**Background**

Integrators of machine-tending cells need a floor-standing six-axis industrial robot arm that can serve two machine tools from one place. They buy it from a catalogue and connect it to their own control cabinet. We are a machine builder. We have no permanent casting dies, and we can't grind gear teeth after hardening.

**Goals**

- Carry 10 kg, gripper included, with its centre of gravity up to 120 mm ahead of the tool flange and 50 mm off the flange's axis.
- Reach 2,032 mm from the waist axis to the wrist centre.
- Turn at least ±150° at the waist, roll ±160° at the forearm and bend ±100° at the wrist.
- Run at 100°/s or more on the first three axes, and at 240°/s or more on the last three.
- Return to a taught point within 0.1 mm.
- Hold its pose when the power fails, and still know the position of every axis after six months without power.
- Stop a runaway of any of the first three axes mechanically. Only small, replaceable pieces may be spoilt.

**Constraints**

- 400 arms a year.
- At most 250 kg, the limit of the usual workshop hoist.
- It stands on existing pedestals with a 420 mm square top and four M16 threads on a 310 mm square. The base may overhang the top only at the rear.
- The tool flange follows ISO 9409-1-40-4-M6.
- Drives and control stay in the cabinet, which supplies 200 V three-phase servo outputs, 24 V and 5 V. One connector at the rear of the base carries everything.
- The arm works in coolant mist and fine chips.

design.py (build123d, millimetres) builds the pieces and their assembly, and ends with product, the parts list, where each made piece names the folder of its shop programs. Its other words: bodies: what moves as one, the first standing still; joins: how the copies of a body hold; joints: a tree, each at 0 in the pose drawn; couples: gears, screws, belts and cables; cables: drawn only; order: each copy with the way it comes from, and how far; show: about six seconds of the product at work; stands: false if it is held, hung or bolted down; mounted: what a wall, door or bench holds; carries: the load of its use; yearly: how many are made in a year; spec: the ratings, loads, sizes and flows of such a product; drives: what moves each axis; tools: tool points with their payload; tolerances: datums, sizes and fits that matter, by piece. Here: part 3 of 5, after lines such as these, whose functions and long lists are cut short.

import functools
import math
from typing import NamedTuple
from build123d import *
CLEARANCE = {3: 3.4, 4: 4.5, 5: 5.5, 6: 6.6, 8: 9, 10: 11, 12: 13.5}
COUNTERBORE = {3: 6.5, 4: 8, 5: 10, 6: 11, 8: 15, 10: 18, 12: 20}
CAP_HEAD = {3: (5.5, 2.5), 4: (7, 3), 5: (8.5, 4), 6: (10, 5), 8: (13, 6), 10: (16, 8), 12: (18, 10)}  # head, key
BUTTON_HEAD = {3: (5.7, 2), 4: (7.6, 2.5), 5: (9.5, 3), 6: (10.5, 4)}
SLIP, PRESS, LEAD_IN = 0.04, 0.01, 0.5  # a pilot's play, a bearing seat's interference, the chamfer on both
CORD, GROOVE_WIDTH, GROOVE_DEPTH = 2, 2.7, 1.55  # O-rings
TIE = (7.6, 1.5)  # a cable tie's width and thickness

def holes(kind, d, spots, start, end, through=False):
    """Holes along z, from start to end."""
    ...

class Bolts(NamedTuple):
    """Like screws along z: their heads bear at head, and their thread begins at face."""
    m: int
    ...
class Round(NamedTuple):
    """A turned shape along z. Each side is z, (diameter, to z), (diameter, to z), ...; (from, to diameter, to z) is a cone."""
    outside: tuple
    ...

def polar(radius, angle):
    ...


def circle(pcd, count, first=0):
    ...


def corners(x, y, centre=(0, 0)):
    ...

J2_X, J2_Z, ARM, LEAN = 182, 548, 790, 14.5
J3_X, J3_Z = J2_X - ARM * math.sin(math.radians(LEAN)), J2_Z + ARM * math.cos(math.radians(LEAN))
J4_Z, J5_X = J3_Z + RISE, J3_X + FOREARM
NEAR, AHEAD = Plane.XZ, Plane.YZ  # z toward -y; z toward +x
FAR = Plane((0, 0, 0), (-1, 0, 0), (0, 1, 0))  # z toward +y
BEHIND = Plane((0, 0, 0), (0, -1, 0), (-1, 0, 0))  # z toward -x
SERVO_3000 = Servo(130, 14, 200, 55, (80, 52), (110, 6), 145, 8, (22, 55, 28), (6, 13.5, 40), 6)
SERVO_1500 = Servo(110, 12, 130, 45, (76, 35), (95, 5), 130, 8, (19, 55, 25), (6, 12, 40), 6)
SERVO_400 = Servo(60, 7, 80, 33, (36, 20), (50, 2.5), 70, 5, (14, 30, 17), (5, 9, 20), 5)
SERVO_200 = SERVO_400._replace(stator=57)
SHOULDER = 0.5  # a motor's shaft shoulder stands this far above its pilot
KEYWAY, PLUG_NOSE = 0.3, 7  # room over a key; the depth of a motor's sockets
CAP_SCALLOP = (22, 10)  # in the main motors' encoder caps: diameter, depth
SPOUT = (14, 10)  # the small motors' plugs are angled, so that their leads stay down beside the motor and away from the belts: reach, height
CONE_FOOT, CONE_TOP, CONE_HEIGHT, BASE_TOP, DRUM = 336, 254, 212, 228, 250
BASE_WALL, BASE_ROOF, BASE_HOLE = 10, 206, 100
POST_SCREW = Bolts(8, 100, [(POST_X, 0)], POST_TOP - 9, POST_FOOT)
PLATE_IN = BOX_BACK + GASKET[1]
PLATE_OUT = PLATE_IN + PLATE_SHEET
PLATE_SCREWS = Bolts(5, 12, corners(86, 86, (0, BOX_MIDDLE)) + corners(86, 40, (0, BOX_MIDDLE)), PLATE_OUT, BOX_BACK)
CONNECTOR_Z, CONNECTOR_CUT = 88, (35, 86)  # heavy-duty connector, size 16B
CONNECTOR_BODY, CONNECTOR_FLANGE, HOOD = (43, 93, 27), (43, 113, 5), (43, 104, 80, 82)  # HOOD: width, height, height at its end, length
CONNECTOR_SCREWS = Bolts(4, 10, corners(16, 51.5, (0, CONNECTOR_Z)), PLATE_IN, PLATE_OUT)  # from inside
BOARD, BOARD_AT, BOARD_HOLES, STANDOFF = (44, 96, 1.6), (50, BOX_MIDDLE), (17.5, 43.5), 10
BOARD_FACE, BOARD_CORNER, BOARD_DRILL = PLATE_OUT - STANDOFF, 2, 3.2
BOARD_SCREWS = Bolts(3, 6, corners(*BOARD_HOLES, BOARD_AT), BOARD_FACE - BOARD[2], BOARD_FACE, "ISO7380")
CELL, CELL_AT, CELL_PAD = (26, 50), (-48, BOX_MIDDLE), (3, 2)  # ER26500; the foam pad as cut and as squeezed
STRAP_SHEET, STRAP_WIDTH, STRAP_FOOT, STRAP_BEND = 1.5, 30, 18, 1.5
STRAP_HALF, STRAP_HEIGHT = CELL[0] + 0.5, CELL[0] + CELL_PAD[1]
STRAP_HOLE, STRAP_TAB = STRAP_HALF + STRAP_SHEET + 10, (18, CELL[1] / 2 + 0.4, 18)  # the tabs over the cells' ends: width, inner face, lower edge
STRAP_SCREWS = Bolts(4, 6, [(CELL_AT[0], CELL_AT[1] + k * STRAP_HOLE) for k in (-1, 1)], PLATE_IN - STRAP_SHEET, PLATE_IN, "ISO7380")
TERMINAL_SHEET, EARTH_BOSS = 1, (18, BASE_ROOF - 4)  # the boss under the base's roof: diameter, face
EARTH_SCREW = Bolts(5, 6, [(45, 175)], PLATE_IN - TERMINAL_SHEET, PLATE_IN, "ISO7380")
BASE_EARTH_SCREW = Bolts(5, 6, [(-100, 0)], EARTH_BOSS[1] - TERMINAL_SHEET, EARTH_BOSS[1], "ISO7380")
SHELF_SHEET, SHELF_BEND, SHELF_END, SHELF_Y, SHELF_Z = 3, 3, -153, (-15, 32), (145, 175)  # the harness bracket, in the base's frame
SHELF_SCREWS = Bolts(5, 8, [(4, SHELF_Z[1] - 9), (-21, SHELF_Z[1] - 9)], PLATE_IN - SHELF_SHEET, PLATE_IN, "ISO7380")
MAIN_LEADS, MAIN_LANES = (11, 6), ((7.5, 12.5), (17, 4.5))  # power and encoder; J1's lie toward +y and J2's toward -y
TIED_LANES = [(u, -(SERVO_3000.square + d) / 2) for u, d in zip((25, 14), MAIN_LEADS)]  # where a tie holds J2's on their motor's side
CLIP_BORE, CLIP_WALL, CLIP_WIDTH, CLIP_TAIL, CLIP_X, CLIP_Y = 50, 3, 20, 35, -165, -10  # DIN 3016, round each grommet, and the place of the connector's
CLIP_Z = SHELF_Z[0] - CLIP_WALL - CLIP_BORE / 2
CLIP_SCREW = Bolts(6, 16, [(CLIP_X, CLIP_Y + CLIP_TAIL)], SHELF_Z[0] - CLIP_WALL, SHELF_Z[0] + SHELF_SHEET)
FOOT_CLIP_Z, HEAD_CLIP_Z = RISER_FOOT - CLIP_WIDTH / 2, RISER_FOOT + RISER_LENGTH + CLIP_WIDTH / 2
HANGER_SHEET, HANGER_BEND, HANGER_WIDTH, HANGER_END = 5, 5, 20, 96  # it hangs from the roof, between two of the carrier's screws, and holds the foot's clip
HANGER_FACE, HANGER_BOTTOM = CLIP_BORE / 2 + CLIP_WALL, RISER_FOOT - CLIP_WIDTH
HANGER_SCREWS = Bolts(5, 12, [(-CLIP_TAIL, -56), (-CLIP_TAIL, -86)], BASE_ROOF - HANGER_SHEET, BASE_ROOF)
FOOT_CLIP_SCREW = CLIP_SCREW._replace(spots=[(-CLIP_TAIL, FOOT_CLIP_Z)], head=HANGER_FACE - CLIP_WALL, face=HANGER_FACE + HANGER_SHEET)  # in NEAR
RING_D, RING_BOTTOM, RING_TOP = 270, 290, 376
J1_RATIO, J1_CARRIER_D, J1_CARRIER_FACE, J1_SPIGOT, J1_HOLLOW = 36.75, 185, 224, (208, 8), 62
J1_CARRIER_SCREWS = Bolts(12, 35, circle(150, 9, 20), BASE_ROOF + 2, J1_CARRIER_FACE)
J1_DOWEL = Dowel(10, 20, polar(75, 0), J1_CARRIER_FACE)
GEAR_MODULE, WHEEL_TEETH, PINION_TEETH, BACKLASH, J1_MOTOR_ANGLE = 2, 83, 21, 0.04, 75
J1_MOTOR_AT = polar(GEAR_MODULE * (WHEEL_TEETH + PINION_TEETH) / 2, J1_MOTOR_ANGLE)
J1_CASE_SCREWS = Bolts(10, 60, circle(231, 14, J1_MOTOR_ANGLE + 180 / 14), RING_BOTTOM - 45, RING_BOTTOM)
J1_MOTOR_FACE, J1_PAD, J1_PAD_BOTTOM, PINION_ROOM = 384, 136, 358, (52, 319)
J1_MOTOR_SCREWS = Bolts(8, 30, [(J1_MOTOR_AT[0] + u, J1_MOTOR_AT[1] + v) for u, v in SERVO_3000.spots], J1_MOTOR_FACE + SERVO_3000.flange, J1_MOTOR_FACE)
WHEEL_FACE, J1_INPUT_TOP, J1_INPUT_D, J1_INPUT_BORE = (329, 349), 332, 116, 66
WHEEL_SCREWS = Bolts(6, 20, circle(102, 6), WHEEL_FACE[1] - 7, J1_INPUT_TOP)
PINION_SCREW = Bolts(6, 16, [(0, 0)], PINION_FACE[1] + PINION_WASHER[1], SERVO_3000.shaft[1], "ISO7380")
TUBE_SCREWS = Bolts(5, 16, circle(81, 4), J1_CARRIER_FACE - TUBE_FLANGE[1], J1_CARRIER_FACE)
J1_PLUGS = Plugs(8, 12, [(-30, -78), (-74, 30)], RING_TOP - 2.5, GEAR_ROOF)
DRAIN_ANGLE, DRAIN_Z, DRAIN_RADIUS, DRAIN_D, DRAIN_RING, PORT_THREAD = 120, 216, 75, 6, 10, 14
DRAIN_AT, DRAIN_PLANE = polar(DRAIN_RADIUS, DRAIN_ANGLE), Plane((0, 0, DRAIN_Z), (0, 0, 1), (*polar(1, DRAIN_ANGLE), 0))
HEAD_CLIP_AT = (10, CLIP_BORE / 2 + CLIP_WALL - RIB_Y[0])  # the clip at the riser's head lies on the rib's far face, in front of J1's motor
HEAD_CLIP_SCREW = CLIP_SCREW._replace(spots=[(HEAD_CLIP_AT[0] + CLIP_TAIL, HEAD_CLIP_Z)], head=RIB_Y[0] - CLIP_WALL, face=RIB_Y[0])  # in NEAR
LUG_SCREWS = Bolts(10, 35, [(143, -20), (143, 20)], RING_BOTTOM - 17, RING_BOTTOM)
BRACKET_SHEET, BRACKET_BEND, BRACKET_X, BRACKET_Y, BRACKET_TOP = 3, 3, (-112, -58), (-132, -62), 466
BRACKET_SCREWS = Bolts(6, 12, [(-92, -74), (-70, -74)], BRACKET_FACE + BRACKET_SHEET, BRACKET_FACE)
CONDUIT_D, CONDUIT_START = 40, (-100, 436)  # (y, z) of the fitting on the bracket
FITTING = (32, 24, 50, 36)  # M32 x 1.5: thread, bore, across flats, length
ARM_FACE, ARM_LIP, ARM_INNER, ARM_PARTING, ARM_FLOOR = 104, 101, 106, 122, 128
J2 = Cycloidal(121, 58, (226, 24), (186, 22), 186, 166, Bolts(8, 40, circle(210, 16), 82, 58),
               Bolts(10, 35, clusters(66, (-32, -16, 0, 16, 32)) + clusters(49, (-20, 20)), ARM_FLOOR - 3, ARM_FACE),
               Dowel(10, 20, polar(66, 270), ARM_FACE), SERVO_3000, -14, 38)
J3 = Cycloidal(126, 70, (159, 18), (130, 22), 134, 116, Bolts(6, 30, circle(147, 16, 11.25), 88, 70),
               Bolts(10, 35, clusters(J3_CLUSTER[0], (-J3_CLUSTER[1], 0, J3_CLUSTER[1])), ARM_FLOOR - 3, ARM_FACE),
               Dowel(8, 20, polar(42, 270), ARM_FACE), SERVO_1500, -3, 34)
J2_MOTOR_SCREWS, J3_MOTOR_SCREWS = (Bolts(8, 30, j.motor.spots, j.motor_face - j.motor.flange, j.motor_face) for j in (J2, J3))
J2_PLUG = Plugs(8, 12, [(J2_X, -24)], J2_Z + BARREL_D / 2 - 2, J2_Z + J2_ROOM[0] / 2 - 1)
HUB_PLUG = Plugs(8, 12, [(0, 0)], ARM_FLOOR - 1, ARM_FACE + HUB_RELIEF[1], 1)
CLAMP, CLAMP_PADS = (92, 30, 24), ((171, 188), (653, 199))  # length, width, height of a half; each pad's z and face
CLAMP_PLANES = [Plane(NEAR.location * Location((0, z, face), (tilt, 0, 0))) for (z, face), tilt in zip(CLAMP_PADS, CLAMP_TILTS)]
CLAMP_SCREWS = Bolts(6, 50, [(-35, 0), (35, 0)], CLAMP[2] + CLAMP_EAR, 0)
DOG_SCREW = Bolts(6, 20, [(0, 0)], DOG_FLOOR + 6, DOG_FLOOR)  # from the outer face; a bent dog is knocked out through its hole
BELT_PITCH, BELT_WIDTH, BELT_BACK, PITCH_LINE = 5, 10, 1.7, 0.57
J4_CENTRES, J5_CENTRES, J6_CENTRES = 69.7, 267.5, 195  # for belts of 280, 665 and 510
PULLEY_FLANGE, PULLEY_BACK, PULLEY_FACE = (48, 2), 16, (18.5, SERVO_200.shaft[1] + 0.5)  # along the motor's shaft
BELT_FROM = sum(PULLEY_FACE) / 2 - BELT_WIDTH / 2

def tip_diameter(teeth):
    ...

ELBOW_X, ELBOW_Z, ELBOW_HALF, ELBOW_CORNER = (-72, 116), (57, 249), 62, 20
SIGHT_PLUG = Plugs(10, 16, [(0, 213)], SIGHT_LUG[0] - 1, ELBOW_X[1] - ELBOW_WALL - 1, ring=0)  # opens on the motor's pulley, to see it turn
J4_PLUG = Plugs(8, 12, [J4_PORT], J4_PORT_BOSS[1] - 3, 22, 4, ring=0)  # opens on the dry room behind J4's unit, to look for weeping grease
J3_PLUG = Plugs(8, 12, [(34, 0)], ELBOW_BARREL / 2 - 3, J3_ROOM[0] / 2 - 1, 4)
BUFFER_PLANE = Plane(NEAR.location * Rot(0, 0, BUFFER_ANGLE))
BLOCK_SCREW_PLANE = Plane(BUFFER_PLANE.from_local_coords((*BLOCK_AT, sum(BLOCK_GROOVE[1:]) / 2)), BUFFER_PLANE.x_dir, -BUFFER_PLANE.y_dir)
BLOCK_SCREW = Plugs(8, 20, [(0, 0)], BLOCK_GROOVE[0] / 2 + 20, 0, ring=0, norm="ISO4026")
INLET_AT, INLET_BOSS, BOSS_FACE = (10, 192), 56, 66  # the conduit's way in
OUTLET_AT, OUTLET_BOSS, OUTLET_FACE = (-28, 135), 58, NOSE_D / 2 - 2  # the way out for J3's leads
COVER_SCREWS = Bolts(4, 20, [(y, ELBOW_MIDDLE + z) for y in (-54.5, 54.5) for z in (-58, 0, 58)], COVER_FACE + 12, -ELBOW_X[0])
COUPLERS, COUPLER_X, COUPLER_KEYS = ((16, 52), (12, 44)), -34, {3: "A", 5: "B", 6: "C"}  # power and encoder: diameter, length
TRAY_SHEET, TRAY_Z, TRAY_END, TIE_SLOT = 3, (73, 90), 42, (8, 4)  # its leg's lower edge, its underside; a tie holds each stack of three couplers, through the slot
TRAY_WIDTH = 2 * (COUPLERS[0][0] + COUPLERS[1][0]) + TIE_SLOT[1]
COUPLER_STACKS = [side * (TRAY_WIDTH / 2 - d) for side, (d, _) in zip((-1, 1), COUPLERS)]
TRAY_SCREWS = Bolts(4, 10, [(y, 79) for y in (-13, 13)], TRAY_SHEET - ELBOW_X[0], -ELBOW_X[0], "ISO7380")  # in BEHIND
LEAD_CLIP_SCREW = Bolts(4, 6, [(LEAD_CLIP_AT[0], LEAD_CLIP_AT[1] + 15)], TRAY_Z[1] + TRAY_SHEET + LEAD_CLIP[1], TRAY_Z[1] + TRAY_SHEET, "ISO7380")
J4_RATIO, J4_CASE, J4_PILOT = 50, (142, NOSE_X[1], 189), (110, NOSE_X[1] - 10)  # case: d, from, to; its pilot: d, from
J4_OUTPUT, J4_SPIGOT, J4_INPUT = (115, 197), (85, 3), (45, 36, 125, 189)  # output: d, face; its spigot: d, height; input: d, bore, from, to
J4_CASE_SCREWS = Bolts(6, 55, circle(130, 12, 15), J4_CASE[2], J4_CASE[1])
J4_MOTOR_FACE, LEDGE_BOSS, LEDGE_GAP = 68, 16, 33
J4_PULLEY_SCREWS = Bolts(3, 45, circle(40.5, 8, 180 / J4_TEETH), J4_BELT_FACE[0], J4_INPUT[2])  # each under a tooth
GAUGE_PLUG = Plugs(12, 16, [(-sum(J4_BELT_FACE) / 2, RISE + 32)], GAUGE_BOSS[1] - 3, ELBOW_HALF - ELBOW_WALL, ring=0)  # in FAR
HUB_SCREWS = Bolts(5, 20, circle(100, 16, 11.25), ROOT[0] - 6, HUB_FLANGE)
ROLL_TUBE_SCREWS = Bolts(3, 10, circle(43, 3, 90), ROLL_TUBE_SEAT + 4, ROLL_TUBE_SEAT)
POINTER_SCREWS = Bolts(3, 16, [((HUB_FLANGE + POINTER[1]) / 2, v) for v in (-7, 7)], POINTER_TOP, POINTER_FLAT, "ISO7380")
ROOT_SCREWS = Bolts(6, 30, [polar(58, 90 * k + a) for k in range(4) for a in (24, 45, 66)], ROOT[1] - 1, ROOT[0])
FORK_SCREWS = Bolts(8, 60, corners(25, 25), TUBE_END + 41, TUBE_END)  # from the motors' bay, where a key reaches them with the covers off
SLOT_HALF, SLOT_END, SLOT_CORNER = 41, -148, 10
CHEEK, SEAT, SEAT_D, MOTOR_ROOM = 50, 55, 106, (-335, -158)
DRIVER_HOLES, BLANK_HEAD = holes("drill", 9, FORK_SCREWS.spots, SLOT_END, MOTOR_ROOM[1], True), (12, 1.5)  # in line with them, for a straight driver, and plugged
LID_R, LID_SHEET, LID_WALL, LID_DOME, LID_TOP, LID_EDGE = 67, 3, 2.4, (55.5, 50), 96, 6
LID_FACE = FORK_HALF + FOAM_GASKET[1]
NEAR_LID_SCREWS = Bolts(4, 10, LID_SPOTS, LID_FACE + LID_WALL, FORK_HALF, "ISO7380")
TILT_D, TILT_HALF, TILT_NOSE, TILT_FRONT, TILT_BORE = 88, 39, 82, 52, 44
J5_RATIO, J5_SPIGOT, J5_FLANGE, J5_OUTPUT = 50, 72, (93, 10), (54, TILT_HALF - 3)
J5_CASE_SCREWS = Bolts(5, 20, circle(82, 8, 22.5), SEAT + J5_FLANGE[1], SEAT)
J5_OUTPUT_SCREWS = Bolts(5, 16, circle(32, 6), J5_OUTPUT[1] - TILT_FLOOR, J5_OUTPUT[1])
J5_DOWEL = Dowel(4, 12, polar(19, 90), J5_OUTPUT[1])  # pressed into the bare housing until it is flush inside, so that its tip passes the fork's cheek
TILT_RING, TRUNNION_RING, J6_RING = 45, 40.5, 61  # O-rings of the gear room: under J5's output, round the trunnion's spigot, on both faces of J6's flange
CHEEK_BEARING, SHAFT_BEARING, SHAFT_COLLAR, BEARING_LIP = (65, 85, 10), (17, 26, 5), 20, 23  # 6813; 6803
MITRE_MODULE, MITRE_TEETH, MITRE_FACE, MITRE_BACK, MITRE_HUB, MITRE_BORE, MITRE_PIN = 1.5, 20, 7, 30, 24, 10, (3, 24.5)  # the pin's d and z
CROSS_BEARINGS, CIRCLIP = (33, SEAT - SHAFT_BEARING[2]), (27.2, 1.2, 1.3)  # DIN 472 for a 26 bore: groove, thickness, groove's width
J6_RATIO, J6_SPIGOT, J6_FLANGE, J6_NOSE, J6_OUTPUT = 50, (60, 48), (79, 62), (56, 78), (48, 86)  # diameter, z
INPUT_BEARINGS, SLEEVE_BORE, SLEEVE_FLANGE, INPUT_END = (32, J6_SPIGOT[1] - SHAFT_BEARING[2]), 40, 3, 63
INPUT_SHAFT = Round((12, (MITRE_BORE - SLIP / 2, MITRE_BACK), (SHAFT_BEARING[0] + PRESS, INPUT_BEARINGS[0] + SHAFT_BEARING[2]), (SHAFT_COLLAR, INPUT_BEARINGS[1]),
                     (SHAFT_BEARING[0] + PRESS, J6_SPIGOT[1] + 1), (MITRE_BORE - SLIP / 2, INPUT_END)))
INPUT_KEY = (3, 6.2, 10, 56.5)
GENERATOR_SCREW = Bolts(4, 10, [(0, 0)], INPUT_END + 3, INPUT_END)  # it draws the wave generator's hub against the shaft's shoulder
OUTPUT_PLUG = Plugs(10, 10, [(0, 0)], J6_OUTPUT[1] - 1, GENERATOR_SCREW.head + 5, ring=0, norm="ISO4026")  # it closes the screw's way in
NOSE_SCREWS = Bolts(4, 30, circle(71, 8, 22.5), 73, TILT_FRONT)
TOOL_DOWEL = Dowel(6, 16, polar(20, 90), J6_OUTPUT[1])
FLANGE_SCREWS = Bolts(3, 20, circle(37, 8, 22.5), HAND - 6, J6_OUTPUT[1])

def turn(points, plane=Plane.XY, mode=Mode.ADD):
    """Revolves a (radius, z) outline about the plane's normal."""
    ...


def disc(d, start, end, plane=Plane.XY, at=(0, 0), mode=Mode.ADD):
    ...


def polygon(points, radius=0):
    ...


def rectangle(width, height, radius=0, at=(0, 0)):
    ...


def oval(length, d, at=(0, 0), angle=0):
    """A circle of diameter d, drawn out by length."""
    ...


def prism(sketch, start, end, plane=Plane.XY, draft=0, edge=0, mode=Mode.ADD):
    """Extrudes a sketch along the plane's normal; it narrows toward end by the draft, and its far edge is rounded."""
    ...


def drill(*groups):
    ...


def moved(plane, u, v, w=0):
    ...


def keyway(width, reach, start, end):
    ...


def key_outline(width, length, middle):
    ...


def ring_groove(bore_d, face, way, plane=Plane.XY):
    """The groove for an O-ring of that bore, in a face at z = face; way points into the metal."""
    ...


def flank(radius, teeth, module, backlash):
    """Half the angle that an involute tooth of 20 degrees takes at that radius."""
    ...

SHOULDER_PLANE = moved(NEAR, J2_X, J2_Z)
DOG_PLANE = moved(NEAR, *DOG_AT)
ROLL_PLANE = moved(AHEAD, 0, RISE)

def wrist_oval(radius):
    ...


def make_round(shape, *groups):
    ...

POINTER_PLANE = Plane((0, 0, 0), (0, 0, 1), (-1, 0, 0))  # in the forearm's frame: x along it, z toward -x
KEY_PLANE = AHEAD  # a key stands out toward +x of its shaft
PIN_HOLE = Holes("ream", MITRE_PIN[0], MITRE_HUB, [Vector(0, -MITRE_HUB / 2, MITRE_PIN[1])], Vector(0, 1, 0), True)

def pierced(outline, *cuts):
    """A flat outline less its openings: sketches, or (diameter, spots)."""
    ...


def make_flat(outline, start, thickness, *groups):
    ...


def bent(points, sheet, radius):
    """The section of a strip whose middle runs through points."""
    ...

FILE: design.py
def make_harness_bracket():
    half = SHELF_SHEET / 2
    with BuildPart() as bracket:
        section = bent([(half - PLATE_IN, SHELF_Z[1]), (half - PLATE_IN, SHELF_Z[0] + half), (SHELF_END, SHELF_Z[0] + half)], SHELF_SHEET, SHELF_BEND)
        prism(section, -SHELF_Y[0], -SHELF_Y[1], NEAR)
        drill(SHELF_SCREWS.clear().on(BEHIND), CLIP_SCREW.clear())
    return bracket.part


def make_harness_hanger():
    half = HANGER_SHEET / 2
    with BuildPart() as hanger:
        section = bent([(-HANGER_FACE - half, HANGER_BOTTOM), (-HANGER_FACE - half, BASE_ROOF - half), (-HANGER_END, BASE_ROOF - half)], HANGER_SHEET, HANGER_BEND)
        prism(section, -CLIP_TAIL - HANGER_WIDTH / 2, -CLIP_TAIL + HANGER_WIDTH / 2, AHEAD)
        drill(HANGER_SCREWS.clear(), FOOT_CLIP_SCREW.clear().on(NEAR))
    return hanger.part


def tie_slot():
    return oval(*TIE_SLOT, (COUPLER_X, COUPLERS[0][0] - COUPLERS[1][0]))

def make_lead_shelf():
    half = TRAY_SHEET / 2
    with BuildPart() as shelf:
        section = bent([(ELBOW_X[0] - half, TRAY_Z[0]), (ELBOW_X[0] - half, TRAY_Z[1] + half), (TRAY_END, TRAY_Z[1] + half)], TRAY_SHEET, TRAY_SHEET)
        prism(section, -TRAY_WIDTH / 2, TRAY_WIDTH / 2, NEAR)
        prism(tie_slot(), TRAY_Z[1], TRAY_Z[1] + TRAY_SHEET, mode=Mode.SUBTRACT)
        drill(TRAY_SCREWS.clear().on(BEHIND), LEAD_CLIP_SCREW.tapped(TRAY_SHEET))
    return shelf.part


def make_cell_strap():
    """Its feet lie on z = 0."""
    half = STRAP_SHEET / 2
    side = [(STRAP_HALF + STRAP_SHEET + STRAP_FOOT, half), (STRAP_HALF + half, half), (STRAP_HALF + half, STRAP_HEIGHT + half)]
    with BuildPart() as strap:
        prism(bent(side + [(-x, z) for x, z in side[::-1]], STRAP_SHEET, STRAP_BEND), -STRAP_WIDTH / 2, STRAP_WIDTH / 2, NEAR)
        width, end, low = STRAP_TAB
        tab = [(end + half, low), (end + half, STRAP_HEIGHT + half)]
        prism(bent(tab + [(-y, z) for y, z in tab[::-1]], STRAP_SHEET, STRAP_BEND), -width / 2, width / 2, AHEAD)
        drill(holes("drill", CLEARANCE[STRAP_SCREWS.m], [(-STRAP_HOLE, 0), (STRAP_HOLE, 0)], 0, STRAP_SHEET, True))
    return strap.part


def cell_pad_outline():
    return rectangle(2 * STRAP_HALF - 4, STRAP_WIDTH, 2)


def make_cell_pad():
    return make_flat(cell_pad_outline(), 0, CELL_PAD[0])


def make_battery_board():
    return make_flat(pierced(rectangle(*BOARD[:2], BOARD_CORNER), (BOARD_DRILL, corners(*BOARD_HOLES))), 0, BOARD[2])


def lid_dome(inset, floor):
    """The wrist cover's crown, from its flange up; inset gives the inner face."""
    height = LID_TOP - LID_FACE - LID_WALL
    slope = math.degrees(math.atan((LID_DOME[0] - LID_DOME[1]) / height))
    with BuildPart() as dome:
        prism(wrist_oval(LID_R + 8), floor, LID_FACE + LID_WALL - inset)
        prism(wrist_oval(LID_DOME[0] - inset * 0.8), LID_FACE + LID_WALL - inset, LID_TOP - inset, draft=slope, edge=LID_EDGE - inset)
        fillet([e for e in dome.edges() if abs(e.center().Z - LID_FACE - LID_WALL + inset) < 0.01 and e.bounding_box().max.Y < LID_R and e.bounding_box().min.Y > -LID_R], 2 + inset)
    return dome.part


def make_wrist_cover():
    with BuildPart() as cover:
        add(lid_dome(0, LID_FACE))
        add(lid_dome(LID_WALL, LID_FACE - 1), mode=Mode.SUBTRACT)
        prism(wrist_oval(LID_R), LID_FACE - 1, LID_TOP + 1, mode=Mode.INTERSECT)
        drill(NEAR_LID_SCREWS.clear(end=LID_FACE))
    return cover.part


# ================================================================ bought: standard parts
def hexagon(across, start, end, plane=Plane.XY, mode=Mode.ADD):
    prism(polygon(circle(across / math.cos(math.radians(30)), 6)), start, end, plane, mode=mode)


@functools.cache
def make_screw(norm, m, length):
    r, tip = m / 2, min(0.12 * m, 0.6)
    shank = [(0, -length), (r - tip, -length), (r, tip - length), (r, 0)]
    with BuildPart() as screw:
        if norm == "ISO4762":
            (head, key), top = CAP_HEAD[m], m
            turn(shank + [(head / 2, 0), (head / 2, 0.9 * m), (head / 2 - 0.09 * m, top), (0, top)])
        elif norm == "ISO7380":
            (head, key), top = BUTTON_HEAD[m], 0.55 * m
            turn(shank + [(head / 2, 0), (head / 2, 0.15 * top), (0.45 * head, 0.4 * top), (0.35 * head, 0.75 * top), (0.62 * key, top), (0, top)])
        else:
            key, top = m / 2, 0
            turn(shank + [(0, 0)])
        hexagon(key, top, top - 0.55 * (top or m), mode=Mode.SUBTRACT)
    return screw.part


@functools.cache
def make_dowel(d, length):
    return make_round(Round((0, (d, length)), edge=0.1 * d))


def make_spring_pin(d, length):
    """ISO 8752, as fitted."""
    with BuildPart() as pin:
        turn(Round((0, (d, length)), (0, (0.6 * d, length)), 0.2).section())
        prism(rectangle(d, 0.1 * d, at=(d / 2, 0)), 0, length, mode=Mode.SUBTRACT)
    return pin.part


@functools.cache
def make_ring(bore_d, outside, width, edge=0.3):
    return make_round(Round((0, (outside, width)), (0, (bore_d, width)), edge))


def bearing_split(size):
    return size[0] + 0.32 * (size[1] - size[0])


def race(d, width, band, play=0):
    """A ring's side toward the other; band is how far the row of balls, drawn as a ridge, stands out of the inner ring."""
    return (0, *([(d + 2 * play, 0.3 * width - play), (d + 2 * (band + play), 0.7 * width + play)] if band else []), (d + 2 * play, width))


def make_inner_ring(size, band=0):
    return make_round(Round(race(bearing_split(size), size[2], band), (0, (size[0], size[2])), 0.4))


def make_outer_ring(size, band=0):
    return make_round(Round((0, (size[1], size[2])), race(bearing_split(size), size[2], band, 0.05), 0.4))


@functools.cache
def make_o_ring(bore_d):
    with BuildPart() as ring:
        Torus((bore_d + CORD) / 2, CORD / 2)
    return ring.part


def make_lip_seal(shaft, outside, width):
    """Its back lies at z = width; the lip is drawn 0.2 into its shaft."""
    r, edge, wall = shaft / 2, outside / 2, min(1.5, width / 4)
    with BuildPart() as seal:
        turn([(edge - 0.4, 0), (edge, 0.6), (edge, width), (r + 0.6, width), (r + 0.6, 0.55 * width), (r - 0.2, 0.3 * width), (r + 0.6, 0.1 * width),
              (r + 0.6 + wall, 0.1 * width), (r + 0.6 + wall, width - wall), (edge - wall, width - wall), (edge - wall, 0)])
    return seal.part


def make_key(width, reach, length, middle):
    with BuildPart() as key:
        prism(key_outline(width, length, middle), reach - width, reach, KEY_PLANE)
    return key.part


def make_circlip():
    with BuildPart() as clip:
        disc(CIRCLIP[0], SEAT, SEAT + CIRCLIP[1])
        disc(BEARING_LIP + 0.5, SEAT, SEAT + CIRCLIP[1], mode=Mode.SUBTRACT)
        prism(rectangle(10, 7, at=(12, 0)), SEAT, SEAT + CIRCLIP[1], mode=Mode.SUBTRACT)
    return clip.part


def make_mitre_gear():
    """Its pitch cone's apex is the origin; a tooth points to +x."""
    pitch = MITRE_MODULE * MITRE_TEETH / 2
    cone, spread = pitch * math.sqrt(2), math.sqrt(2)
    toe = 1 - MITRE_FACE / cone

    def heel(radius):
        return radius / spread, pitch - (radius - cone) / spread

    root, tip = cone - 1.25 * MITRE_MODULE, cone + MITRE_MODULE
    side = [(heel(r)[0] / heel(r)[1], flank(r, MITRE_TEETH * spread, MITRE_MODULE, 0.15) * spread) for r in (root, cone - 0.5, cone + 0.5, tip)]
    tooth = [(slope, -half) for slope, half in side] + side[::-1]
    with BuildPart() as gear:
        for z in (toe * heel(tip)[1] - 0.5, heel(root)[1] + 0.5):
            add(Plane.XY.offset(z) * polygon([polar(slope * z, 360 * k / MITRE_TEETH + half) for k in range(MITRE_TEETH) for slope, half in tooth]))
        loft(ruled=True)
        back, front = heel(root - 1), [toe * v for v in heel(root - 1)]
        turn([(0, front[1]), tuple(front), tuple(toe * v for v in heel(tip + 0.3)), heel(tip + 0.3), back, (0, back[1])], mode=Mode.INTERSECT)
        disc(MITRE_HUB, heel(root)[1], MITRE_BACK)
        disc(MITRE_BORE, 0, MITRE_BACK, mode=Mode.SUBTRACT)
        drill(PIN_HOLE)
    return gear.part


def make_belt(small, large, centres):
    """Round a pulley at the origin and one at x = centres; the teeth are drawn on the free runs only."""
    r, big = tip_diameter(small) / 2 + 0.01, tip_diameter(large) / 2 + 0.01
    tilt = math.degrees(math.asin((big - r) / centres))

    def loop(grown):
        a, b = polar(r + grown, 90 + tilt), polar(big + grown, 90 + tilt)
        with BuildSketch() as outline:
            with BuildLine():
                ThreePointArc(a, (-r - grown, 0), (a[0], -a[1]))
                ThreePointArc((centres + b[0], b[1]), (centres + big + grown, 0), (centres + b[0], -b[1]))
                for way in (1, -1):
                    Line((a[0], way * a[1]), (centres + b[0], way * b[1]))
            make_face()
        return outline.sketch

    start, along = Vector(*polar(r, 90 + tilt)), Vector(*polar(1, tilt))
    teeth = [start + along * s for s in range(15, int(centres) - 14, BELT_PITCH)]
    with BuildPart() as belt:
        prism(pierced(loop(BELT_BACK), loop(0)), BELT_FROM, BELT_FROM + BELT_WIDTH)
        add([Solid.make_cylinder(1.5, BELT_WIDTH, Plane((p.X, way * (p.Y - 0.3), BELT_FROM))) for p in teeth for way in (1, -1)])
    return belt.part


# ================================================================ bought: servo motors
def servo_section(servo):
    """Square, with a channel down each corner for the flange's screws."""
    channel = CAP_HEAD[servo.screw][0] + 2
    return pierced(rectangle(servo.square, servo.square, 3), [oval(20, channel, polar(servo.pcd / 2 + 10, a), a) for a in (45, 135, 225, 315)])


def rotor_core(servo):
    return 0.42 * servo.square, -servo.flange - 0.12 * servo.stator, -0.88 * servo.stator


def sockets(servo):
    """Where the power and brake plug and the encoder plug sit: a plane whose z points out, the plug's diameter and length, and its coupling thread."""
    tail = -servo.stator - servo.brake
    if servo.square < 100:
        return [(Plane((x, 0, tail), (1, 0, 0), (0, 0, -1)), 10, 16, 8) for x in (24, -24)]
    side = Plane((servo.square / 2, 0, tail + 28), (0, 1, 0), (1, 0, 0))
    if servo is SERVO_1500:
        return [(side, 24, 42, 17), (Plane((servo.cap[0] / 2 + 1, 0, tail - servo.cap[1] / 2), (0, 1, 0), (1, 0, 0)), 16, 42, 12)]
    return [(side, 30, 50, 23), (Plane((0, 16, -servo.length), (1, 0, 0), (0, 0, -1)), 15, 55, 12)]


def socket(plane, d, length, thread):
    """A threaded hollow with a keyway, which takes the plug's nose."""
    disc(thread, -PLUG_NOSE, 5, plane, mode=Mode.SUBTRACT)
    prism(rectangle(0.2 * d, 0.2 * d, at=(0, thread / 2)), -PLUG_NOSE, 5, plane, mode=Mode.SUBTRACT)


@functools.cache
def make_plug(d, length, thread, angled):
    with BuildPart() as plug:
        if angled:
            turn(Round((1 - PLUG_NOSE, (thread, 0), (d, length))).section())
            disc(0.85 * d, 0, -SPOUT[0], NEAR, (0, SPOUT[1]))
        else:
            turn(Round((1 - PLUG_NOSE, (thread, 0), (d, 0.35 * length), (0.85 * d, 0.75 * length), (0.85 * d, 0.62 * d, length))).section())
        prism(rectangle(0.2 * d - 0.1, 0.2 * d - 0.1, at=(0, thread / 2)), 1 - PLUG_NOSE, 0)
    return plug.part


def make_stator(servo):
    core, front, back = rotor_core(servo)
    with BuildPart() as stator:
        prism(rectangle(servo.square, servo.square, 0.08 * servo.square), 0, -servo.flange)
        prism(servo_section(servo), -servo.flange, -servo.stator)
        turn(Round((-1, (servo.pilot[0] - SLIP, servo.pilot[1]))).section())
        turn(Round((-servo.stator, (servo.shaft[2] + 0.06, back - 0.1), (core + 1, front + 0.1), (servo.shaft[2] + 0.06, servo.pilot[1])), edge=0).section(), mode=Mode.SUBTRACT)
        drill(holes("drill", CLEARANCE[servo.screw], servo.spots, 0, -servo.flange, True))
        if servo.square > 100:
            ring_groove(servo.pilot[0] + 3, 0, -1)
    return stator.part


def make_brake(servo):
    tail = -servo.stator - servo.brake
    with BuildPart() as brake:
        prism(servo_section(servo), -servo.stator, tail)
        disc(servo.shaft[2] + 1, -servo.stator, tail, mode=Mode.SUBTRACT)
        for plug in sockets(servo)[:1 + (servo.square < 100)]:
            socket(*plug)
    return brake.part


def make_encoder(servo):
    tail = -servo.stator - servo.brake
    with BuildPart() as encoder:
        prism(oval(0, servo.cap[0]), tail, -servo.length, edge=0.08 * servo.cap[0])
        disc(servo.shaft[2] + 1, tail, tail - 9, mode=Mode.SUBTRACT)
        if servo is SERVO_3000:  # the cap's four screws, each in a scallop
            (width, depth), (head, key) = CAP_SCALLOP, CAP_HEAD[3]
            for angle in (0, 90, 180, 270):
                disc(width, -servo.length, depth - servo.length, at=polar(servo.cap[0] / 2 + 2, angle), mode=Mode.SUBTRACT)
                screw = moved(Plane.XY, *polar(servo.cap[0] / 2 - 4.5, angle), depth - servo.length)
                disc(head, 0, -3, screw)
                hexagon(key, -1.5, -3, screw, Mode.SUBTRACT)
        if servo.square > 100:
            plane, d, *_ = plug = sockets(servo)[1]
            disc(d + 2, -PLUG_NOSE, 0, plane)
            socket(*plug)
    return encoder.part


def shaft_thread(servo):
    return holes("tap", servo.end_screw, [(0, 0)], servo.shaft[1], servo.shaft[1] - 3 * servo.end_screw)


def make_rotor(servo):
    core, front, back = rotor_core(servo)
    (d, length, shoulder), (width, reach, key) = servo.shaft, servo.key
    with BuildPart() as rotor:
        turn(Round((-servo.stator - servo.brake - 8, (shoulder, back), (core, front), (shoulder, servo.pilot[1] + SHOULDER), (d - SLIP / 2, length))).section())
        prism(key_outline(width - SLIP, key, length - 3 - key / 2), 0.3 * d, reach, KEY_PLANE)
        drill(shaft_thread(servo))
    return rotor.part


# ================================================================ bought: reducers, with their teeth, discs, cups and seals undrawn
J1_MAIN_BEARING, J1_CASE_BOTTOM = (J1_CARRIER_D - 14, J1_CARRIER_D + 12, 14), BASE_TOP + 2
J1_BEARINGS_AT = (J1_CASE_BOTTOM + 10, RING_BOTTOM - J1_MAIN_BEARING[2] - 2)
J1_CASE_RING, J1_TUBE_RING = J1_SPIGOT[0] + 3, J1_HOLLOW + 4


def spool(carrier, bearing, places, start, end):
    """A carrier's outside, with a race for each of its main bearings."""
    steps = [start]
    for z in places:
        steps += [(carrier - SLIP, z - 0.03), (bearing[0] - 0.06, z + bearing[2] + 0.03)]
    return (*steps, (carrier - SLIP, end))


def races(carrier, bearing, places, start, end):
    """A case's inside, with a seat for each of its main bearings."""
    steps = [start]
    for z in places:
        steps += [(carrier + 0.6, z), (bearing[1], z + bearing[2])]
    return (*steps, (carrier + 0.6, end))


def make_j1_case():
    top = RING_BOTTOM + J1_SPIGOT[1]
    with BuildPart() as case:
        turn(Round((J1_CASE_BOTTOM, (DRUM, RING_BOTTOM), (J1_SPIGOT[0] - SLIP, top)), races(J1_CARRIER_D, J1_MAIN_BEARING, J1_BEARINGS_AT, J1_CASE_BOTTOM, top)).section())
        drill(J1_CASE_SCREWS.seat(J1_CASE_SCREWS.head - J1_CASE_BOTTOM)._replace(d=17), J1_CASE_SCREWS.clear())
        ring_groove(J1_CASE_RING, RING_BOTTOM, -1)
    return case.part


J1_SLEEVE = (J1_INPUT_BORE + 18, 270)  # the input sleeve's diameter and foot


def make_j1_carrier():
    top = RING_BOTTOM + J1_SPIGOT[1] - 1
    with BuildPart() as carrier:
        inside = (J1_CARRIER_FACE, (J1_HOLLOW, J1_SLEEVE[1] - 0.1), (J1_SLEEVE[0] + 10.1, J1_SLEEVE[1] + 14.1), (J1_SLEEVE[0] + 0.06, top))
        turn(Round(spool(J1_CARRIER_D, J1_MAIN_BEARING, J1_BEARINGS_AT, J1_CARRIER_FACE, top), inside).section())
        drill(J1_CARRIER_SCREWS.tapped(), J1_DOWEL.hole(1), TUBE_SCREWS.tapped())
        ring_groove(J1_TUBE_RING, J1_CARRIER_FACE, 1)
        drill(holes("drill", DRAIN_D, [DRAIN_AT], J1_CARRIER_FACE, top, True))
        ring_groove(DRAIN_RING, J1_CARRIER_FACE, 1, moved(Plane.XY, *DRAIN_AT))
    return carrier.part


def make_j1_input():
    outside = (J1_SLEEVE[1], (J1_SLEEVE[0] + 10, J1_SLEEVE[1] + 14), (J1_SLEEVE[0], J1_INPUT_TOP - 14), (J1_INPUT_D - SLIP, J1_INPUT_TOP))
    return make_round(Round(outside, (J1_SLEEVE[1], (J1_INPUT_BORE, J1_INPUT_TOP))), WHEEL_SCREWS.tapped(14))


def main_bearing(joint):
    """Size and places of a solid reducer's two angular-contact bearings."""
    return (joint.carrier - 12, joint.carrier + 8, 10), (joint.seat - joint.spigot[1] + 5, joint.seat + joint.flange[1] - 10)


def make_case(joint):
    back, front = joint.seat - joint.spigot[1], ARM_LIP - 3
    with BuildPart() as case:
        outside = (back, (joint.spigot[0] - SLIP, joint.seat), (joint.flange[0], joint.seat + joint.flange[1]), (joint.nose, front))
        turn(Round(outside, races(joint.carrier, *main_bearing(joint), back, front)).section())
        drill(joint.case_screws.clear())
        ring_groove(joint.spigot[0] + 3, joint.seat, 1)
    return case.part


def make_carrier(joint):
    back = joint.seat - joint.spigot[1] + 1
    with BuildPart() as carrier:
        turn(Round(spool(joint.carrier, *main_bearing(joint), back, ARM_FACE), (back, (joint.gear + 2, ARM_FACE))).section())
        drill(joint.output_screws.tapped(), joint.dowel.hole(-1))
    return carrier.part


def gear_screw(joint):
    """It holds the input gear on the motor's shaft; in the motor's frame."""
    end = joint.motor.shaft[1]
    return Bolts(6, 30, [(0, 0)], end + 16, end)


def make_input_gear(joint):
    servo, head = joint.motor, gear_screw(joint).head
    start, end = servo.pilot[1] + SHOULDER, ARM_FACE - 8 - joint.motor_face
    with BuildPart() as gear:
        turn(Round((start, (joint.gear, head), (joint.gear - 12, end)), (start, (servo.shaft[0], servo.shaft[1] + 1), (CLEARANCE[6], head), (COUNTERBORE[6], end))).section())
        keyway(*servo.key[:2], start, servo.shaft[1])
    return gear.part


J4_CUP = (J4_CASE[1] + 8, J4_CASE[1] + 20)  # the wave generator, from and to
J4_MAIN_BEARING, J4_MAIN_AT = (101, 121, 13), [166]  # the crossed roller
J4_BEARING, J4_BEARINGS_AT, J4_SHOULDERS = (J4_INPUT[0], 58, 7), (133, 180), (49, 53)  # 6809, sealed; the shoulders beside its inner and outer ring


def make_j4_case():
    (d, start, end), seat, back = J4_CASE, J4_BEARINGS_AT[0], J4_BEARINGS_AT[0] - 2
    outside = (back, (70, J4_PILOT[1]), (J4_PILOT[0] - SLIP, start), (d, end))
    inside = (back, (J4_SHOULDERS[1], seat), (J4_BEARING[1], seat + J4_BEARING[2]), (J4_SHOULDERS[1], start + 2.5), *races(J4_OUTPUT[0], J4_MAIN_BEARING, J4_MAIN_AT, start, end)[1:])
    return make_round(Round(outside, inside), J4_CASE_SCREWS.clear())


def make_j4_output():
    (d, face), seat, back = J4_OUTPUT, J4_BEARINGS_AT[1], J4_CASE[1] + 3
    outside = (*spool(d, J4_MAIN_BEARING, J4_MAIN_AT, back, face), (J4_SPIGOT[0] - SLIP / 2, face + J4_SPIGOT[1]))
    inside = (back, (81, J4_CUP[1] + 0.1), (J4_SHOULDERS[1], seat), (J4_BEARING[1], seat + J4_BEARING[2]), (J4_SHOULDERS[1], J4_INPUT[3] + 1), (J4_INPUT[1], face + J4_SPIGOT[1]))
    return make_round(Round(outside, inside), HUB_SCREWS.tapped())


def make_j4_generator():
    (d, hollow, start, end), (rear, front) = J4_INPUT, J4_BEARINGS_AT
    outside = (start, (d - SLIP / 2, rear - 1), (d, rear + J4_BEARING[2]), (J4_SHOULDERS[0], J4_CUP[0]), (80, J4_CUP[1]), (J4_SHOULDERS[0], front), (d, end))
    return make_round(Round(outside, (start, (hollow, end))), J4_PULLEY_SCREWS.tapped())


J5_CUP = (SEAT + 2, SEAT + 9)  # the wave generator, from and to
J5_BEARING_AT, J5_PILOT_BEARING, J5_PILOT_AT = J5_CUP[1] + 1, (12, 21, 5), SLOT_HALF + 1  # its shaft runs in a 6803 in the case's cover and a 6801 in the output


def make_j5_case():
    end = J5_BEARING_AT + SHAFT_BEARING[2]
    outside = (SLOT_HALF + 1, (J5_SPIGOT - SLIP, SEAT), (J5_FLANGE[0], SEAT + J5_FLANGE[1]), (J5_SPIGOT - 2, end))
    inside = (SLOT_HALF + 1, (J5_OUTPUT[0] + 0.6, SLOT_HALF + 4), (J5_OUTPUT[0] + 10, SEAT - 2), (J5_OUTPUT[0] + 0.6, J5_CUP[1] + 0.1), (BEARING_LIP, J5_BEARING_AT), (SHAFT_BEARING[1], end))
    with BuildPart() as case:
        turn(Round(outside, inside).section())
        drill(J5_CASE_SCREWS.clear())
    return case.part


def make_j5_output():
    d, face = J5_OUTPUT
    outside = (face, (d - SLIP, SLOT_HALF + 4.03), (d + 9.94, SEAT - 2.03), (d - SLIP, J5_CUP[1]))
    with BuildPart() as output:
        turn(Round(outside).section())
        disc(d - 3, J5_CUP[0] - 0.1, J5_CUP[1], mode=Mode.SUBTRACT)
        disc(J5_PILOT_BEARING[1], J5_PILOT_AT, J5_CUP[0], mode=Mode.SUBTRACT)
        disc(J5_PILOT_BEARING[1] - 3, J5_PILOT_AT - 1, J5_PILOT_AT, mode=Mode.SUBTRACT)
        drill(J5_OUTPUT_SCREWS.tapped(), J5_DOWEL.hole(1))
    return output.part


J5_SHAFT_THREAD = shaft_thread(SERVO_200).on(Plane.XY.offset(SEAT))


def make_j5_generator():
    d, length, shoulder = SERVO_200.shaft
    pilot = (J5_PILOT_AT, (J5_PILOT_BEARING[0], J5_PILOT_AT + J5_PILOT_BEARING[2]), (J5_PILOT_BEARING[0] + 2.5, J5_CUP[0]))
    with BuildPart() as generator:
        turn(Round((*pilot, (J5_OUTPUT[0] - 3.5, J5_CUP[1]), (shoulder + 2.5, J5_BEARING_AT), (shoulder, SEAT + PULLEY_BACK), (d - SLIP / 2, SEAT + length))).section())
        prism(key_outline(SERVO_200.key[0] - SLIP, 11, SEAT + length - 7), 0.3 * d, SERVO_200.key[1], KEY_PLANE)
        drill(J5_SHAFT_THREAD)
    return generator.part


J6_CUP = (TILT_FRONT + 1, TILT_FRONT + 9)
OUTPUT_THREAD = holes("tap", OUTPUT_PLUG.m, OUTPUT_PLUG.spots, J6_OUTPUT[1], OUTPUT_PLUG.floor, True)


def make_j6_case():
    d = J6_OUTPUT[0]
    outside = (J6_SPIGOT[1], (J6_SPIGOT[0] - SLIP, TILT_FRONT), J6_FLANGE, (J6_NOSE[0] - SLIP, J6_NOSE[1]))
    inside = (J6_SPIGOT[1], (BEARING_LIP, J6_CUP[0] - 0.1), (d + 0.6, 66), (d + 4, 74), (d + 0.6, J6_NOSE[1]))
    with BuildPart() as case:
        add(make_round(Round(outside, inside), NOSE_SCREWS.clear(start=J6_FLANGE[1])))
        ring_groove(J6_RING, TILT_FRONT, 1)
        ring_groove(J6_RING, J6_FLANGE[1], -1)
    return case.part


def make_j6_output():
    d, face = J6_OUTPUT
    with BuildPart() as output:
        turn(Round((J6_CUP[0], (d - SLIP, 66.03), (d + 3.94, 73.97), (d - SLIP, face))).section())
        turn(Round((J6_CUP[0], (d - 3, J6_CUP[1] + 0.1), (SHAFT_BEARING[0] + 1, OUTPUT_PLUG.floor)), edge=0).section(), mode=Mode.SUBTRACT)
        drill(FLANGE_SCREWS.tapped(), TOOL_DOWEL.hole(-1), OUTPUT_THREAD)
    return output.part


def make_j6_generator():
    shoulder, hub, head = INPUT_SHAFT.outside[-2][-1], SHAFT_BEARING[0], GENERATOR_SCREW.head
    with BuildPart() as generator:
        turn(Round((shoulder, (hub, J6_CUP[0]), (J6_OUTPUT[0] - 3.5, J6_CUP[1]), (hub, head)), (shoulder, (MITRE_BORE, INPUT_END + 0.5), (CLEARANCE[GENERATOR_SCREW.m], head))).section())
        keyway(*INPUT_KEY[:2], shoulder, INPUT_END)
    return generator.part


# ================================================================ bought: connector, conduit fittings, cells
CONNECTOR_PLANE = Plane((0, CONNECTOR_Z, PLATE_OUT))  # in BEHIND
CONNECTOR_THREADS = CONNECTOR_SCREWS.tapped(CONNECTOR_FLANGE[2]).on(Plane((0, -CONNECTOR_Z, -PLATE_OUT)))
LATCH_PIN = (28, 14, 7)  # along the housing, above its flange, diameter


def make_connector_housing():
    width, height, length = CONNECTOR_BODY
    with BuildPart() as housing:
        prism(rectangle(*CONNECTOR_FLANGE[:2], 4), 0, CONNECTOR_FLANGE[2])
        prism(rectangle(width, height, 5), CONNECTOR_FLANGE[2], length)
        prism(rectangle(CONNECTOR_CUT[0] - 1, CONNECTOR_CUT[1] - 8, 2), -14, length + 12)
        drill(CONNECTOR_THREADS)
        for y in (-LATCH_PIN[0], LATCH_PIN[0]):
            disc(LATCH_PIN[2], -width / 2 - 4, width / 2 + 4, AHEAD, (y, LATCH_PIN[1]))
    return housing.part


def make_connector_hood():
    width, height, end, length = HOOD
    start = CONNECTOR_BODY[2]
    with BuildPart() as hood:
        for z, size in ((start, height), (start + length, end)):
            add(Plane.XY.offset(z) * rectangle(width, size, 6))
        loft()
        fillet(hood.edges().group_by(Axis.Z)[-1], 3)
        prism(rectangle(CONNECTOR_CUT[0], CONNECTOR_CUT[1] - 7, 2), start, start + 40, mode=Mode.SUBTRACT)
        for y in (-LATCH_PIN[0] - 4, LATCH_PIN[0] + 4):
            disc(LATCH_PIN[2], CONNECTOR_CUT[0] / 2 + 1, width / 2 + 4, AHEAD, (y, start + 10))
            disc(LATCH_PIN[2], -CONNECTOR_CUT[0] / 2 - 1, -width / 2 - 4, AHEAD, (y, start + 10))
        top = start + length
        hexagon(46, top, top + 7)
        disc(40, top + 7, top + 13)
        hexagon(46, top + 13, top + 29)
        prism(oval(0, 45), top + 29, top + 37, edge=6)
        disc(24, start + 39, top + 37, mode=Mode.SUBTRACT)
    return hood.part


def make_connector_latch():
    width, pin, catch = CONNECTOR_BODY[0], LATCH_PIN[:2], (LATCH_PIN[0] + 4, CONNECTOR_BODY[2] + 10)
    cheek = polygon([(pin[0] - 9, pin[1] - 7), (pin[0] + 8, pin[1] - 8), (HOOD[1] / 2 + 4, 22), (HOOD[1] / 2 + 4, 42), (catch[0] - 7, catch[1] + 8), (catch[0] - 4, 25)], 3)
    with BuildPart() as latch:
        for side in (-1, 1):
            prism(pierced(cheek, (LATCH_PIN[2] + 0.1, [pin, catch])), side * (width / 2 + 0.5), side * (width / 2 + 3), AHEAD)
        prism(polygon([(HOOD[1] / 2 + 1, 24), (HOOD[1] / 2 + 3.5, 24), (HOOD[1] / 2 + 3.5, 38), (HOOD[1] / 2 + 15, 46), (HOOD[1] / 2 + 14, 48), (HOOD[1] / 2 + 1, 40)]), -width / 2 - 3, width / 2 + 3, AHEAD)
    return latch.part


def make_fitting(thread, hollow, across, length, mouth):
    """A gland or conduit fitting; its thread points to -z."""
    with BuildPart() as fitting:
        turn(Round((-12, (thread, 0), (across - 3, length)), (-12, (hollow, 10), (mouth, length)), 1).section())
        prism(pierced(polygon(circle(across / math.cos(math.radians(30)), 6), 2), oval(0, across - 4)), 0, 10)
    return fitting.part


def make_lock_nut():
    with BuildPart() as nut:
        hexagon(FITTING[0] + 9, 0, 7)
        disc(FITTING[0], 0, 7, mode=Mode.SUBTRACT)
    return nut.part

def make_clamp_half(ear):
    """Split at z = 0, the conduit along y."""
    length, width, height = CLAMP
    with BuildPart() as half:
        prism(rectangle(length, width, 4), 0, ear)
        prism(oval(0, 2 * height + 4), -width / 2, width / 2, NEAR)
        prism(rectangle(length, width), 0, height + 2 * (ear < height), mode=Mode.INTERSECT)
        disc(CONDUIT_D, -width / 2, width / 2, NEAR, mode=Mode.SUBTRACT)
        drill(holes("drill", CLEARANCE[6], CLAMP_SCREWS.spots, 0, ear, True))
    return half.part


def make_standoff():
    return make_ring(BOARD_SCREWS.m, 4.2, STANDOFF, 0)


def make_cell():
    return make_round(Round((-CELL[1] / 2, (CELL[0], CELL[1] / 2)), edge=1))


def make_ring_terminal():
    with BuildPart() as terminal:
        prism(pierced(oval(12, 10, (6, 0)), (CLEARANCE[5] - 0.2, [(0, 0)])), 0, TERMINAL_SHEET)
    return terminal.part


def make_clip(hollow, wall, width, axis, screw):
    """A cushioned clip along x round axis, with its tail under the screw's head."""
    (x, y), (centre, level) = screw.spots[0], axis
    with BuildPart() as clip:
        disc(hollow + 2 * wall, x - width / 2, x + width / 2, AHEAD, axis)
        tail = y + 1.2 * screw.m
        prism(rectangle(width, tail - centre, at=(x, (centre + tail) / 2)), screw.head, screw.head + screw.way * wall)
        disc(hollow, x - width / 2, x + width / 2, AHEAD, axis, Mode.SUBTRACT)
        drill(screw.clear())
    return clip.part


def make_tie(outline):
    """Drawn shut round that outline, without its head."""
    with BuildSketch() as band:
        add(outline)
        offset(amount=TIE[1])
        add(outline, mode=Mode.SUBTRACT)
    return make_flat(band.sketch, -TIE[0] / 2, TIE[0])


def make_motor_tie():
    half, short = SERVO_3000.square / 2, SERVO_3000.square / 2 - 10
    (power, _), (signal, _) = TIED_LANES
    leads = [(signal - 3, -half - MAIN_LEADS[1] - 2), (power - 4, -half - MAIN_LEADS[0]), (power + 4, -half - MAIN_LEADS[0])]
    return make_tie(polygon([(half, -short), (half, short), (short, half), (-short, half), (-half, short), (-half, -short), (-short, -half), *leads, (short, -half)]))


def coupler_spot(axis, kind):
    """J5's and J6's lie side by side on the shelf, and J3's on them."""
    d = COUPLERS[kind][0]
    u, v = polar(d * (axis != 5), 60 * (axis == 3))
    return COUPLER_STACKS[kind] - d / 2 + u, TRAY_Z[1] + TRAY_SHEET + d / 2 + v


def make_coupler_tie(kind):
    d, level = COUPLERS[kind][0], coupler_spot(5, kind)[1]
    side = [(d, TRAY_Z[1]), (d, level + d / 2 * math.tan(math.radians(15)))]
    with BuildSketch() as outline:
        add(polygon([*side, (0, coupler_spot(3, kind)[1] + d), *[(-u, v) for u, v in side[::-1]]]))
        fillet([v for v in outline.vertices() if v.Y > level], d / 2)
    return make_tie(outline.sketch)


def make_coupler(kind):
    """Plug and socket as mated."""
    d, length = COUPLERS[kind]
    return make_round(Round((-length / 2, (d - 3, 6 - length / 2), (d, length / 2 - 6), (d - 3, length / 2))))


def make_blanking_plug():
    return make_round(Round((-6, (DRIVER_HOLES.d + 0.2, 0), BLANK_HEAD), edge=0.3))


def make_clip_nut():
    """ISO 7040 M6."""
    with BuildPart() as nut:
        hexagon(10, 0, 5.2)
        disc(9, 5.2, 7)
        disc(CLIP_SCREW.m, 0, 7, mode=Mode.SUBTRACT)
    return nut.part


# ================================================================ where everything stands
HERE, BOX = Location(), BEHIND.location
ARM_AT, ELBOW_AT, WRIST_AT = Location((J2_X, 0, J2_Z), (0, -LEAN, 0)), Location((J3_X, 0, J3_Z)), Location((J5_X, 0, J4_Z))
J2_AT, J2_OUT = SHOULDER_PLANE.location, ARM_AT * NEAR.location
J3_AT, J3_OUT = ELBOW_AT * NEAR.location, J2_OUT * Pos(0, ARM)
J4_AT, ELBOW_BACK, POINTER_AT = ELBOW_AT * ROLL_PLANE.location, ELBOW_AT * BEHIND.location, ELBOW_AT * ROLL_PLANE.location * POINTER_PLANE.location
J5_AT, CROSS_AT, J6_AT = WRIST_AT * FAR.location, WRIST_AT * NEAR.location, WRIST_AT * AHEAD.location
FLIP = Rot(0, 180, 0)
WHEEL_AT = Rot(0, 0, J1_MOTOR_ANGLE)
J1_MOTOR = Plane((*J1_MOTOR_AT, J1_MOTOR_FACE), (0, 1, 0), (0, 0, -1)).location
J1_ROTOR = J1_MOTOR * Rot(0, 0, 90 - J1_MOTOR_ANGLE)
J2_MOTOR, J3_MOTOR = J2_AT * Pos(0, 0, J2.motor_face) * Rot(0, 0, 180), J3_AT * Pos(0, 0, J3.motor_face) * Rot(0, 0, 90)
J4_MOTOR = J4_AT * Pos(0, J4_CENTRES, J4_MOTOR_FACE) * Rot(0, 0, -90)
J5_MOTOR, J6_MOTOR = J5_AT * Pos(J5_CENTRES, 0, SEAT) * Rot(0, 0, 180), CROSS_AT * Pos(-J6_CENTRES, 0, SEAT)
J6_HOUSING = J6_MOTOR * Rot(0, 0, 180)  # its plugs point up, as J5's do
CROSS_SHAFT_AT = CROSS_AT * Rot(0, 0, 180 / MITRE_TEETH)
J5_PULLEY_AT, J6_PULLEY_AT = J5_AT * Pos(0, 0, SEAT), CROSS_SHAFT_AT * Pos(0, 0, SEAT)
MOTORS = {1: (SERVO_3000, J1_MOTOR), 2: (SERVO_3000, J2_MOTOR), 3: (SERVO_1500, J3_MOTOR), 4: (SERVO_400, J4_MOTOR), 5: (SERVO_200, J5_MOTOR), 6: (SERVO_200, J6_HOUSING)}
BELT_MOTORS = [J4_MOTOR, J5_MOTOR, J6_MOTOR]
PULLEYS = BELT_MOTORS + [J6_PULLEY_AT, J5_PULLEY_AT]
BOARD_PLACE = BOX * Pos(*BOARD_AT, BOARD_FACE) * FLIP
STRAP_PLACE = BOX * Pos(*CELL_AT, PLATE_IN) * FLIP * Rot(0, 0, 90)
CELL_PLACES = [STRAP_PLACE * Pos(k * CELL[0] / 2, 0, CELL[0] / 2) * Rot(90, 0, 0) for k in (-1, 1)]
TERMINAL_PLACES = [BOX * Pos(*EARTH_SCREW.spots[0], EARTH_SCREW.head) * Rot(0, 0, 180), Pos(*BASE_EARTH_SCREW.spots[0], BASE_EARTH_SCREW.head) * Rot(0, 0, -90)]
BUFFER_AT = ELBOW_AT * BUFFER_PLANE.location
CONNECTOR_AT = BOX * CONNECTOR_PLANE.location
TURRET_FITTING = AHEAD.location * Pos(*CONDUIT_START, BRACKET_X[0] + BRACKET_SHEET)
ELBOW_FITTING, ELBOW_GLAND = J3_AT * Pos(*INLET_AT, BOSS_FACE), ELBOW_AT * FAR.location * Pos(*OUTLET_AT, OUTLET_FACE)
CLAMP_SEATS = [ARM_AT * plane.location for plane in CLAMP_PLANES]
CLAMP_PLACES, DOG_PLACE = [seat * Pos(0, 0, CLAMP[2]) for seat in CLAMP_SEATS], ARM_AT * DOG_PLANE.location
SHAFT_BEARINGS = [CROSS_SHAFT_AT * Pos(0, 0, z) for z in CROSS_BEARINGS] + [J6_AT * Pos(0, 0, z) for z in INPUT_BEARINGS]
GROMMET_PLACES = [Plane((CLIP_X, CLIP_Y, CLIP_Z), (0, 0, 1), (1, 0, 0)).location, Pos(*HEAD_CLIP_AT, HEAD_CLIP_Z), Pos(0, 0, FOOT_CLIP_Z)]
CLIP_PLACES = [HERE] + [Plane(place.position, (0, 0, side), NEAR.z_dir).location * Pos(-CLIP_X, -CLIP_Y, -CLIP_Z) for place, side in zip(GROMMET_PLACES[1:], (-1, 1))]
TIE_PLACE = Plane((J2_X, 130, J2_Z), FAR.x_dir, FAR.z_dir).location
COUPLER_AT = ELBOW_AT * AHEAD.location * Pos(0, 0, COUPLER_X)

# name: the screws, and the frame of each set of them
# Cap screws are class 12.9 and button heads 10.9, all set with medium thread locker; on aluminium they are drawn to 200 MPa under the head (M10: 40 Nm; 70 Nm on J3's plates).
# The headless plugs take thread sealant. The main motors' screws are driven with a 300 mm bit down the motor's corners, the fork's with the same bit from the slot.
SCREWS = {
    "Post screw": [(POST_SCREW, HERE)], "Plate screw": [(PLATE_SCREWS, BOX)], "Connector screw": [(CONNECTOR_SCREWS, BOX)], "Board screw": [(BOARD_SCREWS, BOX)],
    "Strap screw": [(STRAP_SCREWS, BOX)], "Earth screw": [(EARTH_SCREW, BOX), (BASE_EARTH_SCREW, HERE)], "Harness bracket screw": [(SHELF_SCREWS, BOX)],
    "Clip screw": [(CLIP_SCREW, HERE), (FOOT_CLIP_SCREW, NEAR.location)], "Rib clip screw, thread lock": [(HEAD_CLIP_SCREW, NEAR.location)], "Hanger screw, thread lock": [(HANGER_SCREWS, HERE)],
    "J1 carrier screw": [(J1_CARRIER_SCREWS, HERE)], "J1 case screw": [(J1_CASE_SCREWS, HERE)], "Waist tube screw": [(TUBE_SCREWS, HERE)], "Centre gear screw": [(WHEEL_SCREWS, WHEEL_AT)],
    "Pinion screw": [(PINION_SCREW, J1_ROTOR)], "Lug screw": [(LUG_SCREWS, HERE)], "Bracket screw": [(BRACKET_SCREWS, HERE)],
    "Motor screw": [(J1_MOTOR_SCREWS, HERE), (J2_MOTOR_SCREWS, J2_AT), (J3_MOTOR_SCREWS, J3_AT)],
    "Grease plug": [(J1_PLUGS, HERE), (J2_PLUG, HERE), (HUB_PLUG, J2_OUT), (HUB_PLUG, J3_OUT), (J3_PLUG, ELBOW_BACK)], "Inspection plug": [(J4_PLUG, J3_AT)],
    "J2 case screw": [(J2.case_screws, J2_AT)], "J3 case screw": [(J3.case_screws, J3_AT)], "Arm screw": [(J2.output_screws, J2_OUT), (J3.output_screws, J3_OUT)],
    "Input gear screw": [(gear_screw(J2), J2_MOTOR), (gear_screw(J3), J3_MOTOR)], "Clamp screw": [(CLAMP_SCREWS, seat) for seat in CLAMP_SEATS], "Dog screw": [(DOG_SCREW, DOG_PLACE)],
    "Buffer screw": [(BLOCK_SCREW, ELBOW_AT * BLOCK_SCREW_PLANE.location)], "Sight plug": [(SIGHT_PLUG, ELBOW_AT * AHEAD.location)], "Elbow cover screw": [(COVER_SCREWS, ELBOW_BACK)],
    "J4 case screw": [(J4_CASE_SCREWS, J4_AT)], "J4 pulley screw": [(J4_PULLEY_SCREWS, J4_AT)], "Gauge plug": [(GAUGE_PLUG, ELBOW_AT * FAR.location)], "Pointer screw": [(POINTER_SCREWS, POINTER_AT)],
    "Hub screw": [(HUB_SCREWS, J4_AT)], "Roll tube screw": [(ROLL_TUBE_SCREWS, J4_AT)], "Forearm screw": [(ROOT_SCREWS, J4_AT)], "Fork screw": [(FORK_SCREWS, J4_AT)],
